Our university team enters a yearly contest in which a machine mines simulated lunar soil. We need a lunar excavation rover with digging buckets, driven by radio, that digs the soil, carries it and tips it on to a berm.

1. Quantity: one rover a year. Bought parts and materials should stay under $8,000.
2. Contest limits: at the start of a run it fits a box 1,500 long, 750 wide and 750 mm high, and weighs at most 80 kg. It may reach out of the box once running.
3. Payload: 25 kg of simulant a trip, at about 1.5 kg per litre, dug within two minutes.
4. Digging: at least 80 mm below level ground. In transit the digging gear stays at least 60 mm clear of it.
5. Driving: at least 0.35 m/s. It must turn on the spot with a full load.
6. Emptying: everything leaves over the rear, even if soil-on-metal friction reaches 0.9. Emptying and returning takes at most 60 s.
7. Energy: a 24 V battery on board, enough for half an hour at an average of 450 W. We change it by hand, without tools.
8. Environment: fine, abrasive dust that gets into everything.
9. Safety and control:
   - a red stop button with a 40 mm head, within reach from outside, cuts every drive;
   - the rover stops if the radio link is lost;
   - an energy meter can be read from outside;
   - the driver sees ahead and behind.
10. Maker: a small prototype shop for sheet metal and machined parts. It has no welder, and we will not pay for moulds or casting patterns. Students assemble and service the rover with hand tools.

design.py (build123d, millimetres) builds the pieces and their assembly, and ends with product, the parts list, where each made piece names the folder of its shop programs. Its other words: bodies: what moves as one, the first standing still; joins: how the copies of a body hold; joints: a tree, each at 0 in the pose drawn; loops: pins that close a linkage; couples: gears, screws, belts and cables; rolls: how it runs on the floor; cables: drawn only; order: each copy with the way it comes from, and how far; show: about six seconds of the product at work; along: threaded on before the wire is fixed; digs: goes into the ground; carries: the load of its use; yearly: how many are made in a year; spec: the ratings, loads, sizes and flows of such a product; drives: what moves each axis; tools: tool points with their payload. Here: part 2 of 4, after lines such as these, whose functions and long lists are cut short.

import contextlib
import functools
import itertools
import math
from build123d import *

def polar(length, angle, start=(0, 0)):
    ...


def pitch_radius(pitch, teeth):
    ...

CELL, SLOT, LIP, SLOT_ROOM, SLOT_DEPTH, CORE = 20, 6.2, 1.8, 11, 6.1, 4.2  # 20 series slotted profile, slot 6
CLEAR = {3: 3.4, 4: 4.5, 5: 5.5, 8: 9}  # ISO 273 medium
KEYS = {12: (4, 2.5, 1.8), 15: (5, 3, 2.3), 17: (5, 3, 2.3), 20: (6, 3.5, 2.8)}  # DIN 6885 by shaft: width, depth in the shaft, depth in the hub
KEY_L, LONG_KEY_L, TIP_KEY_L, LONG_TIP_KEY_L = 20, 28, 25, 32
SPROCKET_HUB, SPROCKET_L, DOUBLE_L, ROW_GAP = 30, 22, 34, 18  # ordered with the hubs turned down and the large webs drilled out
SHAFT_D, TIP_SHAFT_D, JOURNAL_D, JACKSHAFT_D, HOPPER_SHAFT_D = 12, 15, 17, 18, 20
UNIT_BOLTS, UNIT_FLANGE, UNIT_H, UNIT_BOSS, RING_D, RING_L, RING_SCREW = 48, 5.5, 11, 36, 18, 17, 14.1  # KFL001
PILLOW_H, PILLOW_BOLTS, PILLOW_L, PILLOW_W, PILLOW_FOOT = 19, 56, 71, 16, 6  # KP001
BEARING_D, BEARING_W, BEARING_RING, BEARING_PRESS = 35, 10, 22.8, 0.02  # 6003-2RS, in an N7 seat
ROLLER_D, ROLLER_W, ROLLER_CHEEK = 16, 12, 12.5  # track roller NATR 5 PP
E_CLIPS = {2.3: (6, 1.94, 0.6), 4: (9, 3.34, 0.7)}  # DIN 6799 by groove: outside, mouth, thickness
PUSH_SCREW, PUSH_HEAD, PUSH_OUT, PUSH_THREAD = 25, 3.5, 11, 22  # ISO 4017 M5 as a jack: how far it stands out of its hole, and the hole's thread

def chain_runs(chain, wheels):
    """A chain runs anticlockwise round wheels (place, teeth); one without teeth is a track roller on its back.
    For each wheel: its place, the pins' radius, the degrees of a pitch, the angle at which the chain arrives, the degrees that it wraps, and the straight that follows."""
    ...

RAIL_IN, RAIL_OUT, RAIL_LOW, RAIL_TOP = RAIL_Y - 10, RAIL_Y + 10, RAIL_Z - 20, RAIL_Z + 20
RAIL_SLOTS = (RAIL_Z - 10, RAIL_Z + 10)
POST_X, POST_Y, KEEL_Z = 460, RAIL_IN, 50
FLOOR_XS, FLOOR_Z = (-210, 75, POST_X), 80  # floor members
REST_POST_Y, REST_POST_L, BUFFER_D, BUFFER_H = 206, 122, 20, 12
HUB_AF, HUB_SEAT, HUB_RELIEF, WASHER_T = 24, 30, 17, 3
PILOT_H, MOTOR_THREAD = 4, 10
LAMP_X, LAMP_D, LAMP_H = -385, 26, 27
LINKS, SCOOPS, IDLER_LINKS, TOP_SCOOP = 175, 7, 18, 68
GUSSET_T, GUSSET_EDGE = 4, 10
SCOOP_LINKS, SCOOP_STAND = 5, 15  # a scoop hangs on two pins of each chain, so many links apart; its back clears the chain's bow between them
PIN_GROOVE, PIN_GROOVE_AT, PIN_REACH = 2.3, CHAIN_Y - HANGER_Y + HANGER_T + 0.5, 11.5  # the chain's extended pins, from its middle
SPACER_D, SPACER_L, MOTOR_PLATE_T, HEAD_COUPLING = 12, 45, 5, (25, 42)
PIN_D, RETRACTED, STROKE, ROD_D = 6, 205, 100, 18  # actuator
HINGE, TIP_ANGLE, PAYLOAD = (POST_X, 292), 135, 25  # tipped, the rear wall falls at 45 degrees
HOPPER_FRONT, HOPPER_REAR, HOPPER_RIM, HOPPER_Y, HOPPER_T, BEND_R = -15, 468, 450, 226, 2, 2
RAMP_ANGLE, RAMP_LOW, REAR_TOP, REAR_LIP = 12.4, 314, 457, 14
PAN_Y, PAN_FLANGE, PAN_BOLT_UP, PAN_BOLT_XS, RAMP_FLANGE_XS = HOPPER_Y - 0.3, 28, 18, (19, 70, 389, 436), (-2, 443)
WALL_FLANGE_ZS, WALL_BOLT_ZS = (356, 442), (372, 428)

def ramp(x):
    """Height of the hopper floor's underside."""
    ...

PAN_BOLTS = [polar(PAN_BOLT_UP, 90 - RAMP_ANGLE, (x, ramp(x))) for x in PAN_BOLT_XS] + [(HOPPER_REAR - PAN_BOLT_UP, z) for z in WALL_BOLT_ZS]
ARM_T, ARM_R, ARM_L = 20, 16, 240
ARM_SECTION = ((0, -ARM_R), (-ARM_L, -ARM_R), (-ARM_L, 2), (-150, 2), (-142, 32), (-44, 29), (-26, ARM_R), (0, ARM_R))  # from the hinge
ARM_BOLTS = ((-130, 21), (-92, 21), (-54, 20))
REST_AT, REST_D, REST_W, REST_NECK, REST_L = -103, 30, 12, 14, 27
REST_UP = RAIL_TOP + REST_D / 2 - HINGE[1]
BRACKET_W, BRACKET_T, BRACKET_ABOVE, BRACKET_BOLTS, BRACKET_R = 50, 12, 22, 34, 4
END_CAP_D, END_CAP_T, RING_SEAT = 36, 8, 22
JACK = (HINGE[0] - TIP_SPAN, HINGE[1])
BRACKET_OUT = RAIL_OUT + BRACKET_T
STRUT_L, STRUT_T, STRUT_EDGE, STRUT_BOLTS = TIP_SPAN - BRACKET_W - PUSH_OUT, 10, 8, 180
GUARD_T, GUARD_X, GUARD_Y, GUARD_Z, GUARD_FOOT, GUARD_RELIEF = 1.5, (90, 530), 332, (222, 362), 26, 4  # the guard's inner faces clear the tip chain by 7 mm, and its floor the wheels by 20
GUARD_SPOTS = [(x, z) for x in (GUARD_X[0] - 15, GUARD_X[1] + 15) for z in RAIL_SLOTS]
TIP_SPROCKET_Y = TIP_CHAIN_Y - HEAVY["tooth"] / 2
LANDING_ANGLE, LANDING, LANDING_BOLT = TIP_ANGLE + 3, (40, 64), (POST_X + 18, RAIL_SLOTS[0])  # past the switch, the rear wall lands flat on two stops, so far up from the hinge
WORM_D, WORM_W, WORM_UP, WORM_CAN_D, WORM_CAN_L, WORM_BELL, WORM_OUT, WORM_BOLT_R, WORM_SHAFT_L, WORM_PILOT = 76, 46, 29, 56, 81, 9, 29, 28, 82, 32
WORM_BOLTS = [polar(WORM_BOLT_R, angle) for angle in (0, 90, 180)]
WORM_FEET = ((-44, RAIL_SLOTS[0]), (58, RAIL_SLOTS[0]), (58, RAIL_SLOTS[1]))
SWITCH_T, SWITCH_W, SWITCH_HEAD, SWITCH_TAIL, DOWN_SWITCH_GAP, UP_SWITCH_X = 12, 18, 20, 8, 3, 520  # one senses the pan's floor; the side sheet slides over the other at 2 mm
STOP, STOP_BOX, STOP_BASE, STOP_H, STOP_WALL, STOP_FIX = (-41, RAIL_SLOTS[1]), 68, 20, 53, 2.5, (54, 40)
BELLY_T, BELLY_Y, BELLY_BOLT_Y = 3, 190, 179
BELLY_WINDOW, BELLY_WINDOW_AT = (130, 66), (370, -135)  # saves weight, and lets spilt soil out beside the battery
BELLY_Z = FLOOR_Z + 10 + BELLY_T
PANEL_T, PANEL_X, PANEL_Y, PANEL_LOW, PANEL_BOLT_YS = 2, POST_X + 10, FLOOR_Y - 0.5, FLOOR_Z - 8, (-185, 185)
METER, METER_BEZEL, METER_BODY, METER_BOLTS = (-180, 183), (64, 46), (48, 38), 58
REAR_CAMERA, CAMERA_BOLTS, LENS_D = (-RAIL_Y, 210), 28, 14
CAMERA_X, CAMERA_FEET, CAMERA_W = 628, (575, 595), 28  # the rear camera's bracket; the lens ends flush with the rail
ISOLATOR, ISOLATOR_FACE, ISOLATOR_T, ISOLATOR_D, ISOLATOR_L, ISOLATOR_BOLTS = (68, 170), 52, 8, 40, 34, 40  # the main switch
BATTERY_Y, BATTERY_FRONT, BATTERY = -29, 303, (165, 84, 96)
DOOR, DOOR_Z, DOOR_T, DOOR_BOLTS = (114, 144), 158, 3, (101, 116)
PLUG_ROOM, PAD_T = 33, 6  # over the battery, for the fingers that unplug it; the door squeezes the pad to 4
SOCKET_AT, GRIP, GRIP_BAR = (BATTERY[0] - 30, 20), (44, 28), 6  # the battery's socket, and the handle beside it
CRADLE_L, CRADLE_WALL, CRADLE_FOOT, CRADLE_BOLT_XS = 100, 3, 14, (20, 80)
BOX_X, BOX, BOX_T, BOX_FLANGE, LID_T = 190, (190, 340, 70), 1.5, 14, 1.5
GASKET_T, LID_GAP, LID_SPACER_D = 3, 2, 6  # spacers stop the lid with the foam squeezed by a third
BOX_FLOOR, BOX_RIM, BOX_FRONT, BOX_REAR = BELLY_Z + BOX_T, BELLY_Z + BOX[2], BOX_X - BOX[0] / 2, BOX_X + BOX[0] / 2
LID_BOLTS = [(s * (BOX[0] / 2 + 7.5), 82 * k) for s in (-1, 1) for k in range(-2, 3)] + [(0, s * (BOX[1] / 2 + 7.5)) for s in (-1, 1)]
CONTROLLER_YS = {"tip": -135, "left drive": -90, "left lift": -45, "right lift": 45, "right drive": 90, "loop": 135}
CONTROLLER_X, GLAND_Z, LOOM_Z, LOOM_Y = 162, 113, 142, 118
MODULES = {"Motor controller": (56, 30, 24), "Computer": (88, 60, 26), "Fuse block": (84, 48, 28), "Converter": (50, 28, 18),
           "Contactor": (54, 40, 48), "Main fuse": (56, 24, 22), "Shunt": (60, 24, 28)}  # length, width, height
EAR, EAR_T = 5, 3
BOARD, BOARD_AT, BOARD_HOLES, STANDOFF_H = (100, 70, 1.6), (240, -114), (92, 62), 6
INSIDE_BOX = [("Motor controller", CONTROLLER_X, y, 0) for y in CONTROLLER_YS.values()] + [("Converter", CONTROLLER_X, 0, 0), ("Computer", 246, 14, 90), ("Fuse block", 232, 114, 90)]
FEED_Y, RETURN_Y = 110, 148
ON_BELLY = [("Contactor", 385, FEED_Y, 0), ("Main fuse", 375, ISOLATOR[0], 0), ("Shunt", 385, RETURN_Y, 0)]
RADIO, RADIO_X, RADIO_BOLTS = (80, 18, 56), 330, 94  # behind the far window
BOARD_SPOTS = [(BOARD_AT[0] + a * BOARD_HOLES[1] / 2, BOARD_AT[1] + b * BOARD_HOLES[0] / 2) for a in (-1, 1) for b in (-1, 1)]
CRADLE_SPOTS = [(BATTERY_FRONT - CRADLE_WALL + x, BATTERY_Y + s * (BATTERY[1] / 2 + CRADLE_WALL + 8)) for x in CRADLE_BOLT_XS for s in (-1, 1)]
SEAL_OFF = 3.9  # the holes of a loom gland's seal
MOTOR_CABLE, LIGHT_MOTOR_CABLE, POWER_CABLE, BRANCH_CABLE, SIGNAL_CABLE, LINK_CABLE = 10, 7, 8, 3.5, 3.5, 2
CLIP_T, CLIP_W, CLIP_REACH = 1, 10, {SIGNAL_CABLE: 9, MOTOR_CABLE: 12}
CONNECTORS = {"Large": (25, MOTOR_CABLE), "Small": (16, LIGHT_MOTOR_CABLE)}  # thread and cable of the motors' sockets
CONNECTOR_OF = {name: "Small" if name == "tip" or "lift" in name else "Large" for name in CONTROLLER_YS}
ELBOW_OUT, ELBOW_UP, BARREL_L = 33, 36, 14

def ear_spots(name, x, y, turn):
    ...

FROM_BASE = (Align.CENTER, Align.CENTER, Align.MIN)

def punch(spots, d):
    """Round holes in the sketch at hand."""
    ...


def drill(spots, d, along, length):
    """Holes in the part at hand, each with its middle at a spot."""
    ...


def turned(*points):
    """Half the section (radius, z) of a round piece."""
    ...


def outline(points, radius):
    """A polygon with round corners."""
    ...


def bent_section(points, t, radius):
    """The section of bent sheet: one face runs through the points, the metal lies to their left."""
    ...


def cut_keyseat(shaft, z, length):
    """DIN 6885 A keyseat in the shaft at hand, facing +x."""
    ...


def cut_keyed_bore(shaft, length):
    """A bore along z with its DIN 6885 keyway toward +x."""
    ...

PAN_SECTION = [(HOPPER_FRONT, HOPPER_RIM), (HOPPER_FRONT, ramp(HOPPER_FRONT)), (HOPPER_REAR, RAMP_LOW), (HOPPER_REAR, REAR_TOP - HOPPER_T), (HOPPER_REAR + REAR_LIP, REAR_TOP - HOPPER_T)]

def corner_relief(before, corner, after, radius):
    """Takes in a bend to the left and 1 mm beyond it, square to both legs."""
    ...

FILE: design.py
def make_hopper_pan():
    """Front wall, floor and rear wall in one sheet, with a flange along each edge of floor and rear wall."""
    # The silicone that seals the reliefs is left out
    reach, slope = BEND_R + HOPPER_T, Vector(*polar(1, -RAMP_ANGLE)).rotate(Axis.X, 90)
    floor_x, wall_z = sum(RAMP_FLANGE_XS) / 2, sum(WALL_FLANGE_ZS) / 2
    edges = ((Vector(floor_x, 0, ramp(floor_x)), slope, (RAMP_FLANGE_XS[1] - RAMP_FLANGE_XS[0]) / slope.X), (Vector(HOPPER_REAR, 0, wall_z), Vector(0, 0, 1), WALL_FLANGE_ZS[1] - WALL_FLANGE_ZS[0]))
    with BuildPart() as pan:
        extrude(Plane.XZ * bent_section(PAN_SECTION, HOPPER_T, BEND_R), amount=PAN_Y, both=True)
        for k in (1, 2):
            for s in (-1, 1):
                extrude(Plane.XZ.offset(s * HOPPER_Y) * corner_relief(*PAN_SECTION[k - 1:k + 2], reach), amount=HOPPER_T + 0.5, both=True, mode=Mode.SUBTRACT)
        flange = bent_section([(-reach - 2, 0), (0, 0), (0, PAN_FLANGE)], HOPPER_T, BEND_R)
        for middle, along, length in edges:
            for s in (-1, 1):
                edge = Plane(middle + Vector(0, s * HOPPER_Y, 0), x_dir=(0, s, 0), z_dir=along * s)
                with Locations(edge):
                    Box(2 * (reach + 1), 3 * HOPPER_T, length + 2 * HOPPER_T, mode=Mode.SUBTRACT)  # bend reliefs
                extrude(edge * flange, amount=length / 2, both=True)
        drill([(x, s * HOPPER_Y, z) for x, z in PAN_BOLTS for s in (-1, 1)], CLEAR[4], (0, 1, 0), 2 * HOPPER_T)
    return pan.part


ARM_THREADS = ARM_BOLTS + ((REST_AT, REST_UP),)


def make_hopper_arm():
    """About the hinge; the keyway points along the arm."""
    with BuildPart() as arm:
        with BuildSketch() as shape:
            with BuildLine():
                Polyline(*ARM_SECTION)
                ThreePointArc((0, ARM_R), (ARM_R, 0), (0, -ARM_R))
            make_face()
            fillet([v for v in shape.vertices() if v.X < -1], 7)
            punch([(0, 0)], HOPPER_SHAFT_D)
            Rectangle(HOPPER_SHAFT_D / 2 + KEYS[HOPPER_SHAFT_D][2], KEYS[HOPPER_SHAFT_D][0], align=(Align.MAX, Align.CENTER), mode=Mode.SUBTRACT)
            punch(ARM_THREADS, 5)
        extrude(amount=ARM_T)
        drill([(0, -ARM_R, ARM_T / 2)], 5, (0, 1, 0), 2 * ARM_R)
    return arm.part


def make_rest_wheel():
    """Clamped to the arm: it does not turn, and only sets the hopper down on the rail."""
    with BuildPart() as rest:
        revolve(turned((CLEAR[5] / 2, 0), (REST_NECK / 2, 0), (REST_NECK / 2, REST_L - REST_W), (REST_D / 2, REST_L - REST_W), (REST_D / 2, REST_L - 1), (REST_D / 2 - 1, REST_L), (CLEAR[5] / 2, REST_L)), Axis.Z)
    return rest.part


BRACKET_SPOTS = [(s * BRACKET_BOLTS / 2, z - HINGE[1]) for s in (-1, 1) for z in RAIL_SLOTS]
BRACKET_RELIEFS = [(0, z - HINGE[1]) for z in RAIL_SLOTS]  # pass the heads of the cross member's screws
BRACKET_RELIEF_D, BRACKET_LIP_D, BRACKET_BELOW = 13, 31, HINGE[1] - RAIL_LOW


def make_bearing_bracket():
    with BuildPart() as bracket:
        with BuildSketch():
            with Locations((0, (BRACKET_ABOVE - BRACKET_BELOW) / 2)):
                RectangleRounded(BRACKET_W, BRACKET_ABOVE + BRACKET_BELOW, BRACKET_R)
            punch([(0, 0)], BRACKET_LIP_D)
            punch(BRACKET_SPOTS, CLEAR[5])
            punch(BRACKET_RELIEFS, BRACKET_RELIEF_D)
        extrude(amount=BRACKET_T)
        seat, floor = (BEARING_D - BEARING_PRESS) / 2, BRACKET_T - BEARING_W
        revolve(turned((0, floor), (seat, floor), (seat, BRACKET_T - 0.4), (seat + 0.4, BRACKET_T), (0, BRACKET_T)), Axis.Z, mode=Mode.SUBTRACT)
    return bracket.part


STRUT_SPOTS = [((STRUT_L + e * STRUT_BOLTS) / 2, RAIL_SLOTS[1] - HINGE[1]) for e in (-1, 1)]


def make_chain_strut():
    """Takes the tip chain's pull. It butts on the hinge's bracket, and the push screw in its front end, at the origin, sets the jackshaft's."""
    with BuildPart() as strut:
        with BuildSketch() as shape:
            Rectangle(STRUT_L, 2 * STRUT_EDGE, align=(Align.MIN, Align.CENTER))
            for x, z in STRUT_SPOTS:
                with Locations((x, 0)):
                    Rectangle(2 * STRUT_EDGE, STRUT_EDGE - z, align=(Align.CENTER, Align.MAX))
            fillet(shape.vertices(), 2)
            punch(STRUT_SPOTS, CLEAR[5])
        extrude(amount=STRUT_T)
        drill([(0, 0, STRUT_T / 2)], 5, (1, 0, 0), 2 * PUSH_THREAD)
    return strut.part


def make_guard_back():
    """Stands on the rail's outer face and passes over brackets and strut; its outline lies at the rover's x and z."""
    (front, rear), (low, high), half = GUARD_X, GUARD_Z, BRACKET_W / 2 + 2
    start, end, foot, top = front - GUARD_FOOT, rear + GUARD_FOOT, low + 1, high - 1
    over_bracket, over_strut = HINGE[1] + BRACKET_ABOVE + 2, HINGE[1] + STRUT_EDGE + 2
    corners = ((start, foot), (JACK[0] - half, foot), (JACK[0] - half, over_bracket), (JACK[0] + half, over_bracket), (JACK[0] + half, over_strut), (HINGE[0] - half, over_strut),
               (HINGE[0] - half, over_bracket), (HINGE[0] + half, over_bracket), (HINGE[0] + half, foot), (end, foot), (end, top), (start, top))
    with BuildPart() as back:
        with BuildSketch():
            add(outline(corners, 3))
            punch(GUARD_SPOTS, CLEAR[5])
        extrude(amount=GUARD_T)
    return back.part


def make_chain_guard():
    """Encloses the tip chain from outside, with its feet on the guard's back; x, y and z are the rover's."""
    (front, rear), (low, high), seat = GUARD_X, GUARD_Z, RAIL_OUT + GUARD_T
    with BuildPart() as guard:
        ends = bent_section([(front - GUARD_FOOT, seat), (front, seat), (front, GUARD_Y), (rear, GUARD_Y), (rear, seat), (rear + GUARD_FOOT, seat)], GUARD_T, BEND_R)
        extrude(Plane.XY.offset(low + GUARD_RELIEF) * ends, amount=high - low - 2 * GUARD_RELIEF, dir=(0, 0, 1))
        channel = bent_section([(RAIL_OUT + 1, high), (GUARD_Y, high), (GUARD_Y, low), (RAIL_OUT + 1, low)], GUARD_T, BEND_R)
        extrude(Plane.YZ.offset((front + rear) / 2) * channel, amount=(rear - front) / 2 - GUARD_RELIEF, both=True)
        drill([(x, seat, z) for x, z in GUARD_SPOTS], CLEAR[5], (0, 1, 0), 4 * GUARD_T)
    return guard.part


def make_hopper_stop():
    """About its screw. It stands on the corner post and butts on the cross member, which take its load."""
    near, far = [polar(up, 90 - LANDING_ANGLE, polar(HOPPER_REAR - HINGE[0], -LANDING_ANGLE, HINGE)) for up in LANDING]
    corners = ((PANEL_X, RAIL_LOW), (far[0], RAIL_LOW), far, near, (PANEL_X, near[1]))
    with BuildPart() as stop:
        with BuildSketch():
            add(outline([(x - LANDING_BOLT[0], z - LANDING_BOLT[1]) for x, z in corners], 1.5))
            punch([(0, 0)], CLEAR[5])
        extrude(amount=CELL)
    return stop.part


END_CAP_SECTION = ((RING_SEAT / 2, 0), (RING_SEAT / 2, 1.5), (END_CAP_D / 2, 1.5), (END_CAP_D / 2, END_CAP_T - 1), (END_CAP_D / 2 - 1, END_CAP_T))


def make_shaft_cap():
    with BuildPart() as cap:
        revolve(turned((CLEAR[5] / 2, 0), *END_CAP_SECTION, (CLEAR[5] / 2, END_CAP_T)), Axis.Z)
    return cap.part


DISTANCE_L, DISTANCE_BORE = TIP_SPROCKET_Y - BRACKET_OUT, JOURNAL_D + 0.2


def make_distance_ring():
    with BuildPart() as ring:
        Cylinder(RING_SEAT / 2, DISTANCE_L, align=FROM_BASE)
        Hole(DISTANCE_BORE / 2)
    return ring.part


def make_tip_motor_plate():
    """About the jackshaft."""
    low = -BRACKET_BELOW
    with BuildPart() as plate:
        with BuildSketch():
            add(outline([(-54, low), (70, low), (70, -2), (20, 38), (-37, 38), (-37, -10), (-54, -30)], 5))
            punch([(0, 0)], WORM_PILOT + 0.2)
            punch(WORM_BOLTS + [(x, z - JACK[1]) for x, z in WORM_FEET], CLEAR[5])
        extrude(amount=MOTOR_PLATE_T)
    return plate.part


# ================================================================ Housing of the electrics
BELLY_BOLTS = [(x, s * BELLY_BOLT_Y) for x in FLOOR_XS[1:] for s in (-1, 1)]
BOX_SPOTS = [spot for module in INSIDE_BOX for spot in ear_spots(*module)] + BOARD_SPOTS
BELLY_M3 = BOX_SPOTS + [spot for module in ON_BELLY for spot in ear_spots(*module)]


def make_belly_plate():
    """Takes the heat of the controllers; its holes lie at the rover's x and y."""
    with BuildPart() as plate:
        with BuildSketch():
            with Locations(((FLOOR_XS[1] + POST_X) / 2 - 0.25, 0)):
                RectangleRounded(POST_X - FLOOR_XS[1] + CELL - 0.5, 2 * BELLY_Y, 4)
            with Locations(BELLY_WINDOW_AT):
                RectangleRounded(*BELLY_WINDOW, 10, mode=Mode.SUBTRACT)
            punch(BELLY_BOLTS, CLEAR[5])
            punch(BELLY_M3, 3)
            punch(CRADLE_SPOTS, CLEAR[4])
        extrude(amount=BELLY_T)
    return plate.part


DOOR_SPOTS = [(BATTERY_Y + a * DOOR_BOLTS[0] / 2, DOOR_Z + b * DOOR_BOLTS[1] / 2) for a in (-1, 1) for b in (-1, 1)]
METER_SPOTS = [(METER[0] + s * METER_BOLTS / 2, METER[1]) for s in (-1, 1)]
ISOLATOR_SPOTS = [(ISOLATOR[0] + a * ISOLATOR_BOLTS / 2, ISOLATOR[1] + b * ISOLATOR_BOLTS / 2) for a in (-1, 1) for b in (-1, 1)]
PANEL_GROMMET, CAMERA_GROMMET, GROMMET_HOLE = (190, 205), (-105, 146), 8
CLINCH = {3: (4.2, 6.3, 1.5), 4: (5.4, 7.9, 2)}  # self-clinching nuts: hole, diameter, height


def make_rear_panel():
    """Its inner face lies on x = 0; y and z are the rover's."""
    with BuildPart() as panel:
        section = bent_section([(PANEL_T, PANEL_LOW), (PANEL_T, RAIL_LOW), (-CELL, RAIL_LOW)], PANEL_T, BEND_R)
        extrude(Plane.XZ * section, amount=PANEL_Y, both=True)
        with BuildSketch(Plane.YZ):
            with Locations((BATTERY_Y, BELLY_Z + (BATTERY[2] + PLUG_ROOM) / 2)):
                RectangleRounded(BATTERY[1] + 3, BATTERY[2] + PLUG_ROOM + 3, 2)
            with Locations(METER):
                RectangleRounded(METER_BODY[0] + 0.6, METER_BODY[1] + 0.6, 1)
            for spots, d in (([(y, FLOOR_Z) for y in PANEL_BOLT_YS], CLEAR[5]), (DOOR_SPOTS, CLINCH[4][0]), (METER_SPOTS, CLEAR[3]),
                             ([PANEL_GROMMET, CAMERA_GROMMET], GROMMET_HOLE), ([ISOLATOR], ISOLATOR_D + 1), (ISOLATOR_SPOTS, CLEAR[4])):
                with Locations(*spots):
                    Circle(d / 2)
        extrude(amount=PANEL_T, mode=Mode.SUBTRACT)
        drill([(-10, y, RAIL_LOW) for y in PANEL_BOLT_YS], CLEAR[5], (0, 0, 1), 2 * PANEL_T)
    return panel.part


def make_camera_bracket():
    """Hangs the rear camera under the left rail. Its middle lies on y = 0; x and z are the rover's."""
    seat, z = RAIL_LOW - PANEL_T, REAR_CAMERA[1]
    with BuildPart() as bracket:
        section = bent_section([(CAMERA_FEET[0] - 10, seat), (CAMERA_X, seat), (CAMERA_X, z - CAMERA_BOLTS / 2 - 6)], PANEL_T, BEND_R)
        extrude(Plane.XZ * section, amount=CAMERA_W / 2, both=True)
        drill([(x, 0, RAIL_LOW) for x in CAMERA_FEET], CLEAR[5], (0, 0, 1), 3 * PANEL_T)
        drill([(CAMERA_X, 0, z)], LENS_D + 1, (1, 0, 0), 3 * PANEL_T)
        drill([(CAMERA_X, 0, z + s * CAMERA_BOLTS / 2) for s in (-1, 1)], CLEAR[3], (1, 0, 0), 3 * PANEL_T)
    return bracket.part


def make_battery_door():
    with BuildPart() as door:
        with BuildSketch():
            RectangleRounded(*DOOR, 8)
            with GridLocations(*DOOR_BOLTS, 2, 2):
                Circle(CLEAR[4] / 2, mode=Mode.SUBTRACT)
        extrude(amount=DOOR_T)
    return door.part


def make_door_pad():
    with BuildPart() as pad:
        with BuildSketch():
            RectangleRounded(BATTERY[1] - 10, BATTERY[2] - 10, 6)
        extrude(amount=PAD_T)
    return pad.part


def make_battery_cradle():
    """Open to the rear and below; its front face lies on x = 0."""
    wide, high, start = BATTERY[1] + 0.6, BATTERY[2] + 0.3, (Align.MIN, Align.CENTER, Align.MIN)
    with BuildPart() as cradle:
        Box(CRADLE_L, wide + 2 * CRADLE_WALL, high + CRADLE_WALL, align=start)
        fillet(cradle.edges().filter_by(Axis.X).group_by(Axis.Z)[-1], CRADLE_WALL)
        Box(CRADLE_L, wide + 2 * (CRADLE_WALL + CRADLE_FOOT), CRADLE_WALL + 2, align=start)
        with Locations((CRADLE_WALL, 0, 0)):
            Box(CRADLE_L, wide, high, align=start, mode=Mode.SUBTRACT)
        drill([(x - BATTERY_FRONT + CRADLE_WALL, y - BATTERY_Y, 0) for x, y in CRADLE_SPOTS], CLEAR[4], (0, 0, 1), 4 * CRADLE_WALL)
    return cradle.part


MOTOR_SOCKETS = {size: [(BOX_FRONT, y, GLAND_Z) for name, y in CONTROLLER_YS.items() if CONNECTOR_OF[name] == size] for size in CONNECTORS}
POWER_GLANDS = [(BOX_REAR, y, GLAND_Z) for y in (FEED_Y, RETURN_Y)]
LOOM_GLANDS = [(BOX_FRONT, 0, LOOM_Z), (BOX_REAR, -LOOM_Y, LOOM_Z), (BOX_REAR, LOOM_Y, LOOM_Z)]
VENT = (BOX_REAR, 72, GLAND_Z)


@functools.cache
def make_electronics_tray():
    """About the middle of its underside."""
    reach, (long_x, long_y, high) = 2 * BOX_T, BOX
    wall = bent_section([(-reach - 2, 0), (0, 0), (0, high - BOX_T), (BOX_FLANGE, high - BOX_T)], BOX_T, BOX_T)
    with BuildPart() as tray:
        Box(long_x - 2 * reach, long_y - 2 * reach, BOX_T, align=FROM_BASE)
        for turn, out, length, lap in ((0, long_x, long_y, reach), (90, long_y, long_x, BOX_T - 0.3), (180, long_x, long_y, reach), (270, long_y, long_x, BOX_T - 0.3)):
            edge = Plane(polar(out / 2, turn), x_dir=polar(1, turn), z_dir=polar(1, turn - 90))
            extrude(edge * wall, amount=length / 2 - reach - 1, both=True)
            with Locations(edge * Pos(-BOX_T / 2, high / 2)):
                Box(BOX_T, high - 2 * reach - 3, length - 2 * reach + 2 * lap)
        with GridLocations(long_x + BOX_FLANGE + reach, 0, 2, 1):
            with Locations((0, 0, high - BOX_T / 2)):
                Box(BOX_FLANGE - reach, long_y + 2 * BOX_FLANGE, BOX_T)
        drill([(x - BOX_X, y, 0) for x, y in BOX_SPOTS], CLEAR[3], (0, 0, 1), 2 * BOX_T)
        drill([(x, y, high) for x, y in LID_BOLTS], CLINCH[3][0], (0, 0, 1), 2 * BOX_T)
        for spots, d in ((MOTOR_SOCKETS["Small"] + POWER_GLANDS + [VENT], 16.2), (MOTOR_SOCKETS["Large"] + LOOM_GLANDS, 25.2)):
            drill([(x - BOX_X, y, z - BELLY_Z) for x, y, z in spots], d, (1, 0, 0), 2 * BOX_T)
    return tray.part


def lid_shape(hole):
    with BuildSketch() as shape:
        RectangleRounded(BOX[0] + 2 * BOX_FLANGE, BOX[1] + 2 * BOX_FLANGE, 3)
        punch(LID_BOLTS, hole)
    return shape.sketch


def make_electronics_lid():
    with BuildPart() as lid:
        extrude(lid_shape(CLEAR[3]), amount=LID_T)
    return lid.part


def make_lid_gasket():
    with BuildPart() as gasket:
        with BuildSketch():
            add(lid_shape(LID_SPACER_D + 0.2))
            RectangleRounded(BOX[0], BOX[1], 3, mode=Mode.SUBTRACT)
        extrude(amount=GASKET_T)
    return gasket.part


def make_interface_board():
    with BuildPart() as board:
        with BuildSketch():
            Rectangle(*BOARD[:2])
            with GridLocations(*BOARD_HOLES, 2, 2):
                Circle(1.6, mode=Mode.SUBTRACT)
        extrude(amount=BOARD[2])
    return board.part


# ================================================================ Bought: fasteners
def cut_socket(across, top, depth):
    with BuildSketch(Plane.XY.offset(top)) as socket:
        RegularPolygon(across / 2, 6, major_radius=False)
    extrude(socket.sketch, amount=-depth, mode=Mode.SUBTRACT)


def make_button_screw(d, length):
    """ISO 7380."""
    head, high, key = {3: (5.7, 1.65, 2), 4: (7.6, 2.2, 2.5), 5: (9.5, 2.75, 3)}[d]
    with BuildPart() as screw:
        with BuildSketch(Plane.XZ):
            with BuildLine():
                Polyline((0.2 * head, high), (0, high), (0, -length), (0.38 * d, -length), (d / 2, 0.12 * d - length), (d / 2, 0), (head / 2, 0), (head / 2, 0.15 * high))
                ThreePointArc((head / 2, 0.15 * high), (0.37 * head, 0.7 * high), (0.2 * head, high))
            make_face()
        revolve(axis=Axis.Z)
        cut_socket(key, high, 0.6 * high)
    return screw.part


def make_flange_screw(d, length):
    """ISO 7380-2: the flange bridges a profile's slot, or spreads the load on plastic."""
    flange, thick = {4: (9.4, 0.8), 5: (11.8, 1)}[d]
    with BuildPart() as screw:
        add(make_button_screw(d, length))
        revolve(turned((d / 2, 0), (flange / 2, 0), (flange / 2, thick), (d / 2, thick)), Axis.Z)
    return screw.part


def make_set_screw(d, length):
    """ISO 4026."""
    with BuildPart() as screw:
        revolve(turned((0, -length), (0.38 * d, -length), (d / 2, 0.12 * d - length), (d / 2, 0), (0, 0)), Axis.Z)
        cut_socket(d / 2, 0, 0.4 * d)
    return screw.part


def make_push_screw():
    """ISO 4017 M5."""
    with BuildPart() as screw:
        with BuildSketch():
            RegularPolygon(4, 6, major_radius=False)
        extrude(amount=PUSH_HEAD)
        revolve(turned((0, -PUSH_SCREW), (1.9, -PUSH_SCREW), (2.5, 0.6 - PUSH_SCREW), (2.5, 0), (0, 0)), Axis.Z)
    return screw.part


def make_thumb_screw():
    """DIN 464 M4 x 8."""
    with BuildPart() as screw:  # the knurl is left off
        revolve(turned((0, -8), (1.6, -8), (2, -7.6), (2, 0), (4, 0), (4, 6), (7.6, 6), (8, 6.4), (8, 9.1), (7.6, 9.5), (0, 9.5)), Axis.Z)
    return screw.part


def make_nut(d, locking=True):
    """ISO 10511, or ISO 4032 without the nylon ring."""
    across, steel, high = {3: (5.5, 2.4, 4), 4: (7, 3.2, 5), 5: (8, 4.7, 6.2), 8: (13, 6.8, 9.2)}[d]
    with BuildPart() as nut:
        with BuildSketch():
            RegularPolygon(across / 2, 6, major_radius=False)
        extrude(amount=steel)
        if locking:
            with Locations((0, 0, steel)):
                Cone(0.47 * across, 0.4 * across, high - steel, align=FROM_BASE)
        Hole(d / 2)
    return nut.part


NUT_L, NUT_W, NUT_T, NUT_NECK, NUT_BEVEL = 10, 5.8, 2.8, 1.3, 1.5


def make_slot_nut(d):
    """Hammer nut for slot 6, drawn tight; the slot runs along x."""
    with BuildPart() as nut:
        with BuildSketch(Plane.YZ):
            Polygon((-NUT_L / 2, 0), (-NUT_L / 2, NUT_BEVEL - NUT_T), (NUT_BEVEL - NUT_L / 2, -NUT_T), (NUT_L / 2 - NUT_BEVEL, -NUT_T), (NUT_L / 2, NUT_BEVEL - NUT_T), (NUT_L / 2, 0), align=None)
        extrude(amount=NUT_W / 2, both=True)
        for length, amount, mode in ((NUT_L, -NUT_T, Mode.INTERSECT), (NUT_W, NUT_NECK, Mode.ADD)):
            with BuildSketch() as plan:
                Rectangle(NUT_W, length)
                fillet([v for v in plan.vertices() if v.X * v.Y > 0], 0.45 * NUT_W)
            extrude(amount=amount, mode=mode)
        Hole(d / 2)
    return nut.part


def make_key(shaft, length):
    """DIN 6885 A."""
    with BuildPart() as key:
        with BuildSketch():
            SlotOverall(length, KEYS[shaft][0])
        extrude(amount=KEYS[shaft][0])
    return key.part


def make_wheel_washer():
    """ISO 7093 M12."""
    with BuildPart() as washer:
        Cylinder(37 / 2, WASHER_T, align=FROM_BASE)
        Hole(13 / 2)
    return washer.part


def make_clinch_nut(d):
    hole, body, high = CLINCH[d]
    with BuildPart() as nut:
        revolve(turned((d / 2, -0.9), (hole / 2, -0.9), (hole / 2, 0), (body / 2, 0), (body / 2, high), (d / 2, high)), Axis.Z)
    return nut.part


def make_lid_spacer():
    with BuildPart() as spacer:
        Cylinder(LID_SPACER_D / 2, LID_GAP, align=FROM_BASE)
        Hole(1.6)
    return spacer.part


def make_standoff():
    with BuildPart() as standoff:
        with BuildSketch():
            RegularPolygon(2.75, 6, major_radius=False)
        extrude(amount=STANDOFF_H)
        Cylinder(1.5, 12)
        drill([(0, 0, STANDOFF_H)], 3, (0, 0, 1), 10)
    return standoff.part


PIN_GRIP = CELL + 2 * GUSSET_T + 0.2


def make_clevis_pin():
    """The head bears on z = 0."""
    r = PIN_D / 2
    with BuildPart() as pin:
        revolve(turned((0, -PIN_GRIP - 3), (r - 0.5, -PIN_GRIP - 3), (r, -PIN_GRIP - 2.5), (r, -PIN_GRIP - 0.75), (2, -PIN_GRIP - 0.75), (2, -PIN_GRIP), (r, -PIN_GRIP), (r, 0), (5, 0), (5, 2), (0, 2)), Axis.Z)
    return pin.part


def make_e_clip(groove):
    """DIN 6799, open toward +x."""
    outside, mouth, thick = E_CLIPS[groove]
    with BuildPart() as clip:
        with BuildSketch():
            Circle(outside / 2)
            Circle(groove / 2, mode=Mode.SUBTRACT)
            Rectangle(outside, mouth, align=(Align.MIN, Align.CENTER), mode=Mode.SUBTRACT)
        extrude(amount=thick)
    return clip.part


# ================================================================ Bought: bearings and drive parts
def make_flange_housing():
    with BuildPart() as housing:
        with BuildSketch():
            add(outline([(-45, 0), (0, -21), (45, 0), (0, 21)], 10))
            Circle(UNIT_BOSS / 2 + 1)
            punch([(-UNIT_BOLTS / 2, 0), (UNIT_BOLTS / 2, 0)], CLEAR[5] + 0.5)
        extrude(amount=UNIT_FLANGE)
        Cylinder(UNIT_BOSS / 2, UNIT_H, align=FROM_BASE)
        Hole(RING_D / 2 + 0.05)
    return housing.part


def make_pillow_housing():
    """About the shaft, with its foot toward -y."""
    with BuildPart() as housing:
        with BuildSketch():
            Circle(UNIT_BOSS / 2)
            with Locations((0, -PILLOW_H)):
                Rectangle(PILLOW_L, PILLOW_FOOT, align=(Align.CENTER, Align.MIN))
                Rectangle(UNIT_BOSS - 2, PILLOW_H - 4, align=(Align.CENTER, Align.MIN))
        extrude(amount=PILLOW_W / 2, both=True)
        Hole(RING_D / 2 + 0.05)
        drill([(0, 0, s * PILLOW_W / 2) for s in (-1, 1)], 28, (0, 0, 1), 5)
        drill([(s * PILLOW_BOLTS / 2, -PILLOW_H, 0) for s in (-1, 1)], CLEAR[5] + 0.5, (0, 1, 0), 2 * PILLOW_FOOT)
    return housing.part


def make_insert_ring():
    """The inner ring of a bearing unit, with its locking collar."""
    with BuildPart() as ring:
        revolve(turned((SHAFT_D / 2, 1), (RING_D / 2, 1), (RING_D / 2, UNIT_H + 0.3), (10, UNIT_H + 0.3), (10, RING_L), (SHAFT_D / 2, RING_L)), Axis.Z)
        drill([(0, 10, RING_SCREW)], 4, (0, 1, 0), 20)
    return ring.part


def make_bearing_ring(bore, outside):
    with BuildPart() as ring:
        Cylinder(outside / 2, BEARING_W, align=FROM_BASE)
        Hole(bore / 2)
    return ring.part


def make_track_roller():
    with BuildPart() as roller:  # tyre and inner ring are one piece
        Cylinder(ROLLER_D / 2, ROLLER_W - 1)
        Cylinder(ROLLER_CHEEK / 2, ROLLER_W)
        Hole(2.5)
    return roller.part


def tooth_form(chain, teeth):
    """ISO 606 teeth, with a gap toward +x."""
    p, seat = pitch_radius(chain["pitch"], teeth), 0.505 * chain["roller"]
    half, tips = 70 - 45 / teeth, p + 0.2 * chain["pitch"]
    end = polar(seat, 180 - half, (p, 0))
    tip = polar(0.62 * chain["roller"], 90 - half + 8, end)
    with BuildSketch() as gap:
        with BuildLine():
            ThreePointArc(end, (p - seat, 0), (end[0], -end[1]))
            Polyline((end[0], -end[1]), (tip[0], -tip[1]), (tips + 3, -tip[1]), (tips + 3, tip[1]), tip, end)
        make_face()
    with BuildSketch() as form:
        Circle(tips)
        with PolarLocations(0, teeth):
            add(gap.sketch, mode=Mode.SUBTRACT)
    return form.sketch


def make_sprocket(chain, teeth, bore, hub, length, rows=1, windows=0):
    """One row: the teeth lie about z = 0 and the hub points to +z. Two rows: about their middle. windows: the diameter of six holes in the web."""
    start = -chain["tooth"] / 2 if rows == 1 else -length / 2
    with BuildPart() as sprocket:
        with Locations((0, 0, start)):
            Cylinder(hub / 2, length, align=FROM_BASE)
        for z in (0,) if rows == 1 else (-ROW_GAP / 2, ROW_GAP / 2):
            extrude(Plane.XY.offset(z) * tooth_form(chain, teeth), amount=chain["tooth"] / 2, both=True)
        if windows:
            with PolarLocations((hub / 2 + pitch_radius(chain["pitch"], teeth) - chain["plate"] / 2) / 2, 6):
                Hole(windows / 2)
        cut_keyed_bore(bore, length)
        drill([(0, hub / 2, length / 2 if rows == 1 else 0)], 5, (0, 1, 0), hub)
    return sprocket.part


def chain_course(chain, wheels, links, start):
    """A chain's pins, and a pin's angle on each wheel. start: the angle of the first pin on the first wheel."""
    runs, pins, seated = chain_runs(chain, wheels), [], []
    _, _, step, arrives, _, _ = runs[0]
    first, gone = divmod((start - arrives) % 360 / step, 1)
    for place, radius, step, arrives, wrap, straight in runs:
        seated.append(arrives + gone * step)
        while gone < wrap / step:
            pins.append(polar(radius, arrives + gone * step, place))
            gone += 1
        gone -= wrap / step
        while gone < straight / chain["pitch"]:
            pins.append(polar(gone * chain["pitch"], arrives + wrap + 90, polar(radius, arrives + wrap, place)))
            gone += 1
        gone -= straight / chain["pitch"]
    return pins[int(first):links] + pins[:int(first)], seated


def scoop_pins(pins):
    """The leading and the trailing pin of each scoop."""
    return list(zip(pins[::LINKS // SCOOPS], pins[SCOOP_LINKS::LINKS // SCOOPS]))


def make_chain(chain, wheels, links, start, extended=0):
    """Roller chain as one closed loop. extended: the way along z in which the scoops' pins stand out."""
    pins, _ = chain_course(chain, wheels, links, start)
    plate = (chain["outside"] - chain["inside"]) / 2
    with BuildSketch() as band:
        for out, mode in ((chain["plate"] / 2, Mode.ADD), (-chain["plate"] / 2, Mode.SUBTRACT)):
            with BuildLine():
                for place, radius, _, arrives, wrap, straight in chain_runs(chain, wheels):
                    on, middle, off = [polar(radius + out, arrives + share * wrap, place) for share in (0, 0.5, 1)]
                    ThreePointArc(on, middle, off)
                    Line(off, polar(straight, arrives + wrap + 90, off))
            make_face(mode=mode)
    with BuildPart() as loop:
        for s in (-1, 1):
            extrude(Plane.XY.offset(s * (chain["inside"] + plate) / 2) * band.sketch, amount=plate / 2, both=True)
        with Locations(*pins):
            Cylinder(chain["roller"] / 2, chain["inside"] + plate)
        if extended:
            r, floor, beyond = chain["pin"] / 2, PIN_GROOVE / 2, PIN_GROOVE_AT + E_CLIPS[PIN_GROOVE][2] + 0.05
            carrying, rivet = [pin for pair in scoop_pins(pins) for pin in pair], chain["outside"] / 2 + 0.8
            with Locations(*[pin for pin in pins if pin not in carrying]):
                Cylinder(r, 2 * rivet)
            half = ((0, -rivet), (r, -rivet), (r, PIN_GROOVE_AT), (floor, PIN_GROOVE_AT), (floor, beyond), (r, beyond), (r, PIN_REACH - 0.4), (r - 0.4, PIN_REACH), (0, PIN_REACH))
            long_pin = revolve(turned(*[(x, extended * z) for x, z in half]), Axis.Z, mode=Mode.PRIVATE)
            with Locations(*carrying):
                add(long_pin)
    return loop.part


def make_coupling(bore, outside, length):
    with BuildPart() as coupling:
        Cylinder(outside / 2, length)
        chamfer(coupling.edges().filter_by(GeomType.CIRCLE), 1)
        cut_keyed_bore(bore, length)
        drill([(0, outside / 2, s * length / 4) for s in (-1, 1)], 5, (0, 1, 0), outside)
    return coupling.part


# ================================================================ Bought: motors and actuators; their front face lies on z = 0
def make_gearbox(motor):
    with BuildPart() as box:
        with Locations((0, 0, -motor["gear_l"])):
            Cylinder(motor["gear_d"] / 2, motor["gear_l"], align=FROM_BASE)
        chamfer(box.edges().filter_by(GeomType.CIRCLE), 0.6)
        Cylinder(motor["pilot"] / 2, PILOT_H, align=FROM_BASE)
        drill([polar(motor["circle"] / 2, 45 + 90 * k) for k in range(4)], 5, (0, 0, 1), 2 * MOTOR_THREAD)
        drill([(0, 0, 0)], SHAFT_D + 0.1, (0, 0, 1), 40)
    return box.part


def make_motor_can(motor):
    """With the sensor cap, whose cable leaves toward +x."""
    end = -motor["gear_l"] - motor["can_l"]
    with BuildPart() as can:
        with Locations((0, 0, end)):
            Cylinder(motor["can_d"] / 2, motor["can_l"], align=FROM_BASE)
        with Locations((0, 0, end - motor["cap_l"])):
            Cylinder(motor["can_d"] / 2 - 6, motor["cap_l"], align=FROM_BASE)
        chamfer(can.edges().group_by(Axis.Z)[0], 1.5)
        with Locations(Plane((0, 0, end - motor["cap_l"] / 2 + 1), z_dir=(1, 0, 0))):
            Cylinder(MOTOR_CABLE / 2 + 1.5, motor["can_d"] / 2 + 3, align=FROM_BASE)
    return can.part


def make_output_shaft(d, length, key_at, key_l):
    with BuildPart() as shaft:
        with Locations((0, 0, -19.9)):
            Cylinder(d / 2, length + 19.9, align=FROM_BASE)
        chamfer(shaft.edges().group_by(Axis.Z)[-1], 0.5)
        cut_keyseat(d, key_at, key_l)
    return shaft.part


def worm_axis(x):
    return Plane((x, WORM_UP, -WORM_OUT), z_dir=(1, 0, 0))


def make_worm_gearbox():
    """x points forward, along the motor, and y up."""
    with BuildPart() as box:
        with Locations((0, 0, -WORM_W)):
            Cylinder(WORM_D / 2, WORM_W, align=FROM_BASE)
        fillet(box.edges().group_by(Axis.Z)[0], 5)
        with Locations((0, 0, -WORM_W - 4)):
            Cylinder(14, 4, align=FROM_BASE)  # encoder cap
        with Locations(worm_axis(-16)):
            Cylinder(14, WORM_D / 2 + 16, align=FROM_BASE)
        with Locations(worm_axis(WORM_D / 2 - 5)):
            Cylinder(WORM_CAN_D / 2 - 4, 5, align=FROM_BASE)
        Cylinder(WORM_PILOT / 2, PILOT_H, align=FROM_BASE)
        drill(WORM_BOLTS, 5, (0, 0, 1), 2 * MOTOR_THREAD)
        drill([(0, 0, 0)], TIP_SHAFT_D + 0.1, (0, 0, 1), 40)
    return box.part


def make_worm_end_bell():
    with BuildPart() as bell:
        with Locations(worm_axis(WORM_D / 2)):
            Cylinder(WORM_CAN_D / 2 + 0.5, WORM_BELL, align=FROM_BASE)
        chamfer(bell.edges().filter_by(GeomType.CIRCLE), 1)
    return bell.part


def make_worm_can():
    with BuildPart() as can:
        with Locations(worm_axis(WORM_D / 2 + WORM_BELL)):
            Cylinder(WORM_CAN_D / 2, WORM_CAN_L, align=FROM_BASE)
        fillet(can.edges().group_by(Axis.X)[-1], 4)
        with Locations((WORM_D / 2 + WORM_BELL + WORM_CAN_L - 14, WORM_UP, -WORM_OUT)):
            Cylinder(5, WORM_CAN_D / 2 + 4, align=FROM_BASE)  # cable outlet
    return can.part

def make_actuator_case():
    """The rear pin lies along y at the origin, the rod points to +z and the motor lies toward -x."""
    top = RETRACTED - 28
    with BuildPart() as case:
        with BuildSketch(Plane.XY.offset(14)):
            with Locations((-19, 0)):
                SlotCenterToCenter(38, 42)
        extrude(amount=30)
        Cylinder(ROD_D / 2, ROD_D, rotation=(90, 0, 0))
        Box(ROD_D, ROD_D, 15, align=FROM_BASE)
        with Locations((0, 0, 44)):
            Cylinder(16, top - 44, align=FROM_BASE)
        with Locations((0, 0, top - 7)):
            Cylinder(17.5, 14)  # wiper
        with Locations((-38, 0, 44)):
            Cylinder(17, 58, align=FROM_BASE)
        with Locations((-45, 0, 4)):
            Cylinder(5, 10, align=FROM_BASE)  # cable outlet
        drill([(0, 0, 0)], PIN_D + 0.1, (0, 1, 0), ROD_D)
        drill([(0, 0, 44 + top / 2)], ROD_D + 0.1, (0, 0, 1), top)
    return case.part


def make_actuator_rod():
    """About its eye."""
    with BuildPart() as rod:
        with Locations((0, 0, 44 - RETRACTED)):
            Cylinder(ROD_D / 2, RETRACTED - 44 + ROD_D / 2, align=FROM_BASE)
        chamfer(rod.edges().group_by(Axis.Z)[-1], 2)
        drill([(0, 0, 0)], PIN_D + 0.1, (0, 1, 0), ROD_D)
    return rod.part


# ================================================================ Bought: electrics and fittings
def make_stop_base():
    with BuildPart() as base:
        with BuildSketch():
            RectangleRounded(STOP_BOX, STOP_BOX, 5)
        extrude(amount=STOP_BASE)
        offset(amount=-STOP_WALL, openings=base.faces().sort_by(Axis.Z)[-1])
        drill([(s * STOP_FIX[0] / 2, -STOP_FIX[1] / 2) for s in (-1, 1)], CLEAR[4], (0, 0, 1), 2 * STOP_WALL)  # the two knock-outs in use
        with Locations(Plane((-STOP_BOX / 2 + 1, 0, STOP_BASE / 2), z_dir=(-1, 0, 0))):
            Cylinder(8, 13, align=FROM_BASE)  # gland
        drill([(-STOP_BOX / 2, 0, STOP_BASE / 2)], 4, (1, 0, 0), 26)
    return base.part


def make_stop_lid():
    with BuildPart() as lid:
        with BuildSketch(Plane.XY.offset(STOP_BASE)):
            RectangleRounded(STOP_BOX, STOP_BOX, 5)
        extrude(amount=STOP_H - STOP_BASE)
        fillet(lid.edges().group_by(Axis.Z)[-1], 2)
        with BuildSketch(Plane.XY.offset(STOP_BASE)):
            RectangleRounded(STOP_BOX - 2 * STOP_WALL, STOP_BOX - 2 * STOP_WALL, 3)
        extrude(amount=STOP_H - STOP_BASE - STOP_WALL, mode=Mode.SUBTRACT)
        with Locations((0, 0, STOP_H)):
            Cylinder(29, 1, align=FROM_BASE)  # legend disc
            Cylinder(14.75, 9, align=FROM_BASE)
            with GridLocations(STOP_BOX - 13, STOP_BOX - 13, 2, 2):
                Cylinder(3, 3, mode=Mode.SUBTRACT)  # lid screws
        Hole(9.05)
    return lid.part


def make_stop_button():
    with BuildPart() as button:
        with Locations((0, 0, STOP_H + 14)):
            Cylinder(20, 14, align=FROM_BASE)
        fillet(button.edges().group_by(Axis.Z)[-1], 7)
        with Locations((0, 0, STOP_H - 12)):
            Cylinder(9, 27, align=FROM_BASE)
    return button.part


def make_status_lamp():
    with BuildPart() as lamp:
        Cylinder(LAMP_D / 2, LAMP_H, align=FROM_BASE)
        fillet(lamp.edges().group_by(Axis.Z)[-1], 10)
        Cylinder(2.5, 10)
    return lamp.part


def make_rest_buffer():
    with BuildPart() as buffer:
        Cylinder(BUFFER_D / 2, BUFFER_H, align=FROM_BASE)
        fillet(buffer.edges().group_by(Axis.Z)[-1], 8)
        Cylinder(2.5, 20)
    return buffer.part


def make_limit_switch():
    """About its screw; it senses toward +x."""
    with BuildPart() as switch:
        with Locations((-SWITCH_TAIL, 0, 0)):
            Box(SWITCH_TAIL + SWITCH_HEAD, SWITCH_W, SWITCH_T, align=(Align.MIN, Align.CENTER, Align.MIN))
        Hole(CLEAR[5] / 2)
    return switch.part


def make_camera():
    """It seats on z = 0 behind a wall, and its lens points to +z."""
    with BuildPart() as camera:
        with Locations((0, 0, -9)):
            Box(CAMERA_BOLTS + 8, 28, 18)
        Cylinder(LENS_D / 2, 7, align=FROM_BASE)
        drill([(s * CAMERA_BOLTS / 2, 0, 0) for s in (-1, 1)], 3, (0, 0, 1), 16)
    return camera.part


def make_energy_meter():
    with BuildPart() as meter:
        with BuildSketch():
            RectangleRounded(*METER_BEZEL, 3)
            punch([(s * METER_BOLTS / 2, 0) for s in (-1, 1)], CLEAR[3])
        extrude(amount=2)
        with BuildSketch():
            RectangleRounded(*METER_BODY, 1)
        extrude(amount=-22)
    return meter.part


def make_meter_display():
    with BuildPart() as display:
        with Locations((0, 0, 2)):
            Box(METER_BODY[0], METER_BODY[1] + 2, 1, align=FROM_BASE)
    return display.part


def make_battery():
    with BuildPart() as battery:
        Box(*BATTERY, align=(Align.MIN, Align.CENTER, Align.MIN))
        fillet(battery.edges().filter_by(Axis.X), 5)
        with Locations((*SOCKET_AT, BATTERY[2])):
            Box(13, 27, 8, mode=Mode.SUBTRACT)  # QS8 socket
        with BuildSketch(Plane.YZ.offset(BATTERY[0])):  # handle
            with Locations(((GRIP[0] - BATTERY[1]) / 2 + 2, BATTERY[2])):
                RectangleRounded(GRIP[0], 2 * GRIP[1], GRIP_BAR + 3)
                RectangleRounded(GRIP[0] - 2 * GRIP_BAR, 2 * (GRIP[1] - GRIP_BAR), 3, mode=Mode.SUBTRACT)
        extrude(amount=-GRIP_BAR)
    return battery.part


def make_main_switch():
    """It seats on z = 0, on the outside of the panel."""
    with BuildPart() as switch:
        with BuildSketch():
            RectangleRounded(ISOLATOR_FACE, ISOLATOR_FACE, 6)
            with GridLocations(ISOLATOR_BOLTS, ISOLATOR_BOLTS, 2, 2):
                Circle(CLEAR[4] / 2, mode=Mode.SUBTRACT)
        extrude(amount=ISOLATOR_T)
        with Locations((0, 0, -ISOLATOR_L)):
            Cylinder(ISOLATOR_D / 2, ISOLATOR_L + ISOLATOR_T + 4, align=FROM_BASE)
        Box(ISOLATOR_D - 4, 10, ISOLATOR_T + 18, align=FROM_BASE)  # the knob stands at ON
        fillet(switch.edges().group_by(Axis.Z)[-1], 3)
    return switch.part


def make_module(name):
    """A boxed module with an ear at each end."""
    length, width, height = MODULES[name]
    with BuildPart() as module:
        with BuildSketch():
            RectangleRounded(length, width, 3)
        extrude(amount=height)
        with BuildSketch():
            SlotCenterToCenter(length + 2 * EAR, 9)
            punch(ear_spots(name, 0, 0, 0), CLEAR[3])
        extrude(amount=EAR_T)
    return module.part


def make_radio():
    with BuildPart() as radio:
        Box(*RADIO, align=FROM_BASE)
        fillet(radio.edges().group_by(Axis.Z)[-1], 3)
        with BuildSketch():
            SlotCenterToCenter(RADIO_BOLTS, 12)
            punch([(s * RADIO_BOLTS / 2, 0) for s in (-1, 1)], CLEAR[5])
        extrude(amount=2 * EAR_T)
    return radio.part


GLANDS = {16: (19, 22, 6), 25: (29, 32, 10)}  # by thread: body and lock nut across flats, radius of the dome


def make_gland(d, seal=None):
    """seal: the holes of a slit seal, each the size of its cable."""
    across, _, dome = GLANDS[d]
    with BuildPart() as gland:
        with BuildSketch():
            RegularPolygon(across / 2, 6, major_radius=False)
        extrude(amount=5)
        revolve(turned((0, -8), (d / 2, -8), (d / 2, 7), (across / 2, 7), (across / 2, 18), (dome, 23), (0, 23)), Axis.Z)
        for spot, hole in zip(GridLocations(2 * SEAL_OFF, 2 * SEAL_OFF, 2, 2), seal) if seal else [(Pos(), POWER_CABLE)]:
            with Locations(spot):
                Hole(hole / 2)
    return gland.part


def keyed_barrel(d):
    """The section in which plug and socket meet."""
    with BuildSketch() as barrel:
        Circle(d / 2)
        with Locations((d / 2, 0)):
            Rectangle(3, 3, mode=Mode.SUBTRACT)
    return barrel.sketch


def make_motor_socket(d):
    with BuildPart() as socket:
        with BuildSketch():
            RegularPolygon(GLANDS[d][0] / 2, 6, major_radius=False)
        extrude(amount=4)
        with Locations((0, 0, -8)):
            Cylinder(d / 2, 8, align=FROM_BASE)
        extrude(keyed_barrel(d - 2), amount=BARREL_L)
    return socket.part


def make_motor_plug(d):
    """As it sits on its socket; the cable leaves toward +x."""
    with BuildPart() as plug:
        revolve(turned((0, 5), (d / 2 + 2, 5), (d / 2 + 2, BARREL_L + 4), (d / 2 - 1, BARREL_L + 4), (d / 2 - 1, ELBOW_OUT + d / 2 - 2), (d / 2 - 3, ELBOW_OUT + d / 2), (0, ELBOW_OUT + d / 2)), Axis.Z)
        with Locations(Plane((0, 0, ELBOW_OUT), z_dir=(1, 0, 0))):
            Cylinder(d / 2 - 2.5, ELBOW_UP, align=FROM_BASE)
        extrude(keyed_barrel(d - 2), amount=BARREL_L, mode=Mode.SUBTRACT)
    return plug.part


def make_vent():
    with BuildPart() as vent:
        with BuildSketch():
            RegularPolygon(GLANDS[16][0] / 2, 6, major_radius=False)
        extrude(amount=4)
        revolve(turned((0, -8), (8, -8), (8, 7), (7, 8), (0, 8)), Axis.Z)
    return vent.part


def make_corner_seal(s):
    """The silicone in a corner of the electronics tray, struck flush with its rim."""
    (long_x, long_y, high), bead = BOX, 4 * BOX_T
    with BuildPart() as seal:
        for out_x, out_y, low in ((0, 0, 0), (2 * BOX_T, BOX_FLANGE, high - bead)):
            with Locations((long_x / 2 + (out_x - bead) / 2, s * (long_y / 2 + (out_y - bead) / 2), low)):
                Box(bead + out_x, bead + out_y, high - low, align=FROM_BASE)
        add(make_electronics_tray(), mode=Mode.SUBTRACT)
    return seal.solids().sort_by(SortBy.VOLUME)[-1]


def make_gland_nut(d):
    with BuildPart() as nut:
        with BuildSketch():
            RegularPolygon(GLANDS[d][1] / 2, 6, major_radius=False)
            Circle(d / 2, mode=Mode.SUBTRACT)
        extrude(amount=5)
    return nut.part


def make_cable_clip(d):
    """P-clip about its screw; the cable runs along x, on the +y side."""
    with BuildPart() as clip:
        with BuildSketch(Plane.YZ):
            with Locations((CLIP_REACH[d], d / 2 + CLIP_T)):
                Circle(d / 2 + CLIP_T)
            with Locations((-CLIP_W / 2, 0)):
                Rectangle(CLIP_REACH[d] + CLIP_W / 2 - d / 4, 2 * CLIP_T, align=(Align.MIN, Align.MIN))
            punch([(CLIP_REACH[d], d / 2 + CLIP_T)], d)
        extrude(amount=CLIP_W / 2, both=True)
        drill([(0, 0, 0)], CLEAR[5], (0, 0, 1), 4 * CLIP_T)
    return clip.part


def make_grommet():
    with BuildPart() as grommet:
        r = GROMMET_HOLE / 2
        revolve(turned((2, -1.5), (r + 1.5, -1.5), (r + 1.5, 0), (r, 0), (r, PANEL_T), (r + 1.5, PANEL_T), (r + 1.5, PANEL_T + 1.5), (2, PANEL_T + 1.5)), Axis.Z)
    return grommet.part


# ================================================================ Where each copy goes, in the order of assembly
PLACES, BODIES, ORDER, JOINS, NAMED = {}, {"chassis": []}, [], [], {}
SIDES = {-1: "left", 1: "right"}
UP, DOWN, REARWARD, FORWARD, ACROSS = (0, 0, 1), (0, 0, -1), (1, 0, 0), (-1, 0, 0), (0, 1, 0)


def slant(angle):
    """A direction in the side view."""
    x, z = polar(1, angle)
    return (x, 0, z)


def at(origin, z_dir=UP, x_dir=None):
    return Location(Plane(origin, x_dir=x_dir, z_dir=z_dir))


def across(s, spot, y, turn=0, inward=False):
    """On side s at a spot (x, z), y from the middle, with z pointing outward (or inward)."""
    return at((spot[0], s * y, spot[1]), (0, -s if inward else s, 0), slant(turn))


def upright(s, y, t, spot=(0, 0), turn=0):
    """A plate that is drawn in the side view and fills y to y + t on side s."""
    return at((spot[0], s * y + t * (s > 0), spot[1]), (0, -1, 0), slant(turn))


def way_of(place):
    return tuple(round(v, 6) for v in place.z_axis.direction)


def fit(piece, place, body="chassis"):
    PLACES.setdefault(piece, []).append(place)
    name = f"{piece}-{len(PLACES[piece])}"
    BODIES.setdefault(body, []).append(name)
    return name


def put(names, way, travel):
    ORDER.append({"put": [names] if isinstance(names, str) else names, "from": list(way), "travel": travel})
    return names


def put_by(names, *moves):
    """Its way in has several moves (way, length), given from its place outward."""
    ORDER.append({"put": names, "path": [[round(v * length, 3) for v in way] for way, length in moves]})


def add_one(piece, place, way, travel, body="chassis"):
    return put(fit(piece, place, body), way, travel)


@contextlib.contextmanager
def on_bench(name, way, travel):
    """What is put inside is built aside, and then brought in as one."""
    before = len(ORDER)
    yield
    ORDER[before:] = [{"group": name, "steps": ORDER[before:]}, {"put": ["@" + name], "from": list(way), "travel": travel}]


def drive_in(piece, places, travel, body="chassis"):
    """Copies that all come down their own z."""
    return put([fit(piece, place, body) for place in places], way_of(places[0]), travel)


def screws(d, length, places, body="chassis", locked=None, kind="Screw", beyond=3):
    """Those with a short grip get thread lock, unless told otherwise."""
    locked = ((d, length) == (3, 8) or d == 5 and length <= 16) if locked is None else locked
    return drive_in(f"{kind} M{d}x{length}{', thread lock' * locked}", places, length + beyond, body)


def flange_screws(d, length, places, body="chassis"):
    return screws(d, length, places, body, kind="Flange screw")


def set_screw(place, shaft, body, z=0, d=5, length=6):
    """Comes down the y of the hub at that place, onto the shaft."""
    drive_in(f"Set screw M{d}x{length}, thread lock", [place * at((0, shaft / 2 + length, z), ACROSS)], length + 6, body)


def key(place, shaft, z, body, length=None):
    (width, depth, _), length = KEYS[shaft], length or (KEY_L if shaft == SHAFT_D else TIP_KEY_L)
    drive_in(f"Key {width}x{length}", [place * at((shaft / 2 - depth, 0, z), REARWARD, UP)], 6, body)


@contextlib.contextmanager
def on_slots(places, t, body="chassis", d=5, **screw):
    """Hammer nuts go into the slots at these places (z out of the face, x along the slot), then what is put inside, t thick, then the screws."""
    for place in places:
        nut = fit(f"Slot nut M{d}", place * Pos(0, 0, -LIP), body)
        ORDER.append({"put": [nut], "turn": {"at": list(place.position), "axis": list(way_of(place)), "angle": 90}, "from": list(way_of(place)), "travel": 8})
    yield
    if t:
        screws(d, next(n for n in (6, 8, 10, 12, 14, 16, 25, 55) if n >= t + 4), [place * Pos(0, 0, t) for place in places], body, **screw)


def bearing_unit(housing, place, ring, body, turning):
    return put([fit(housing, place, body), fit("Flange bearing ring" if "Flange" in housing else "Pillow block ring", ring, turning)], way_of(place if "Flange" in housing else place * Rot(-90, 0, 0)), 25)


def lock_ring(ring, body):
    set_screw(ring, SHAFT_D, body, RING_SCREW, 4, 4)


def push_screw(mouth, body="chassis"):
    """With its jam nut, in the tapped hole whose mouth is at this place."""
    with on_bench(f"push screw {len(PLACES.get('Push screw', ())) + 1}", way_of(mouth), PUSH_SCREW):
        add_one("Push screw", mouth * Pos(0, 0, PUSH_OUT - PUSH_HEAD), way_of(mouth), 10, body)
        add_one("Nut M5", mouth, way_of(mouth * Rot(180, 0, 0)), PUSH_SCREW, body)


def wind(piece, place, body="chassis"):
    chain = fit(piece, place, body)
    ORDER.append({"put": [chain], "in_place": "threaded"})
    return chain


def gearmotor(name, place, shaft, body, turning):
    NAMED[turning] = [fit(f"{name} gearbox", place, body), fit(f"{name} shaft", shaft, turning)]
    return NAMED[turning] + [fit(f"{name} can", place, body)]


def clip(d, place, body="chassis"):
    with on_slots([place], 2 * CLIP_T, body):
        add_one("Small cable clip" if d == SIGNAL_CABLE else "Large cable clip", place, way_of(place), 12, body)


def wheel_name(s, k):
    return f"{SIDES[s]} wheel {k + 1}"
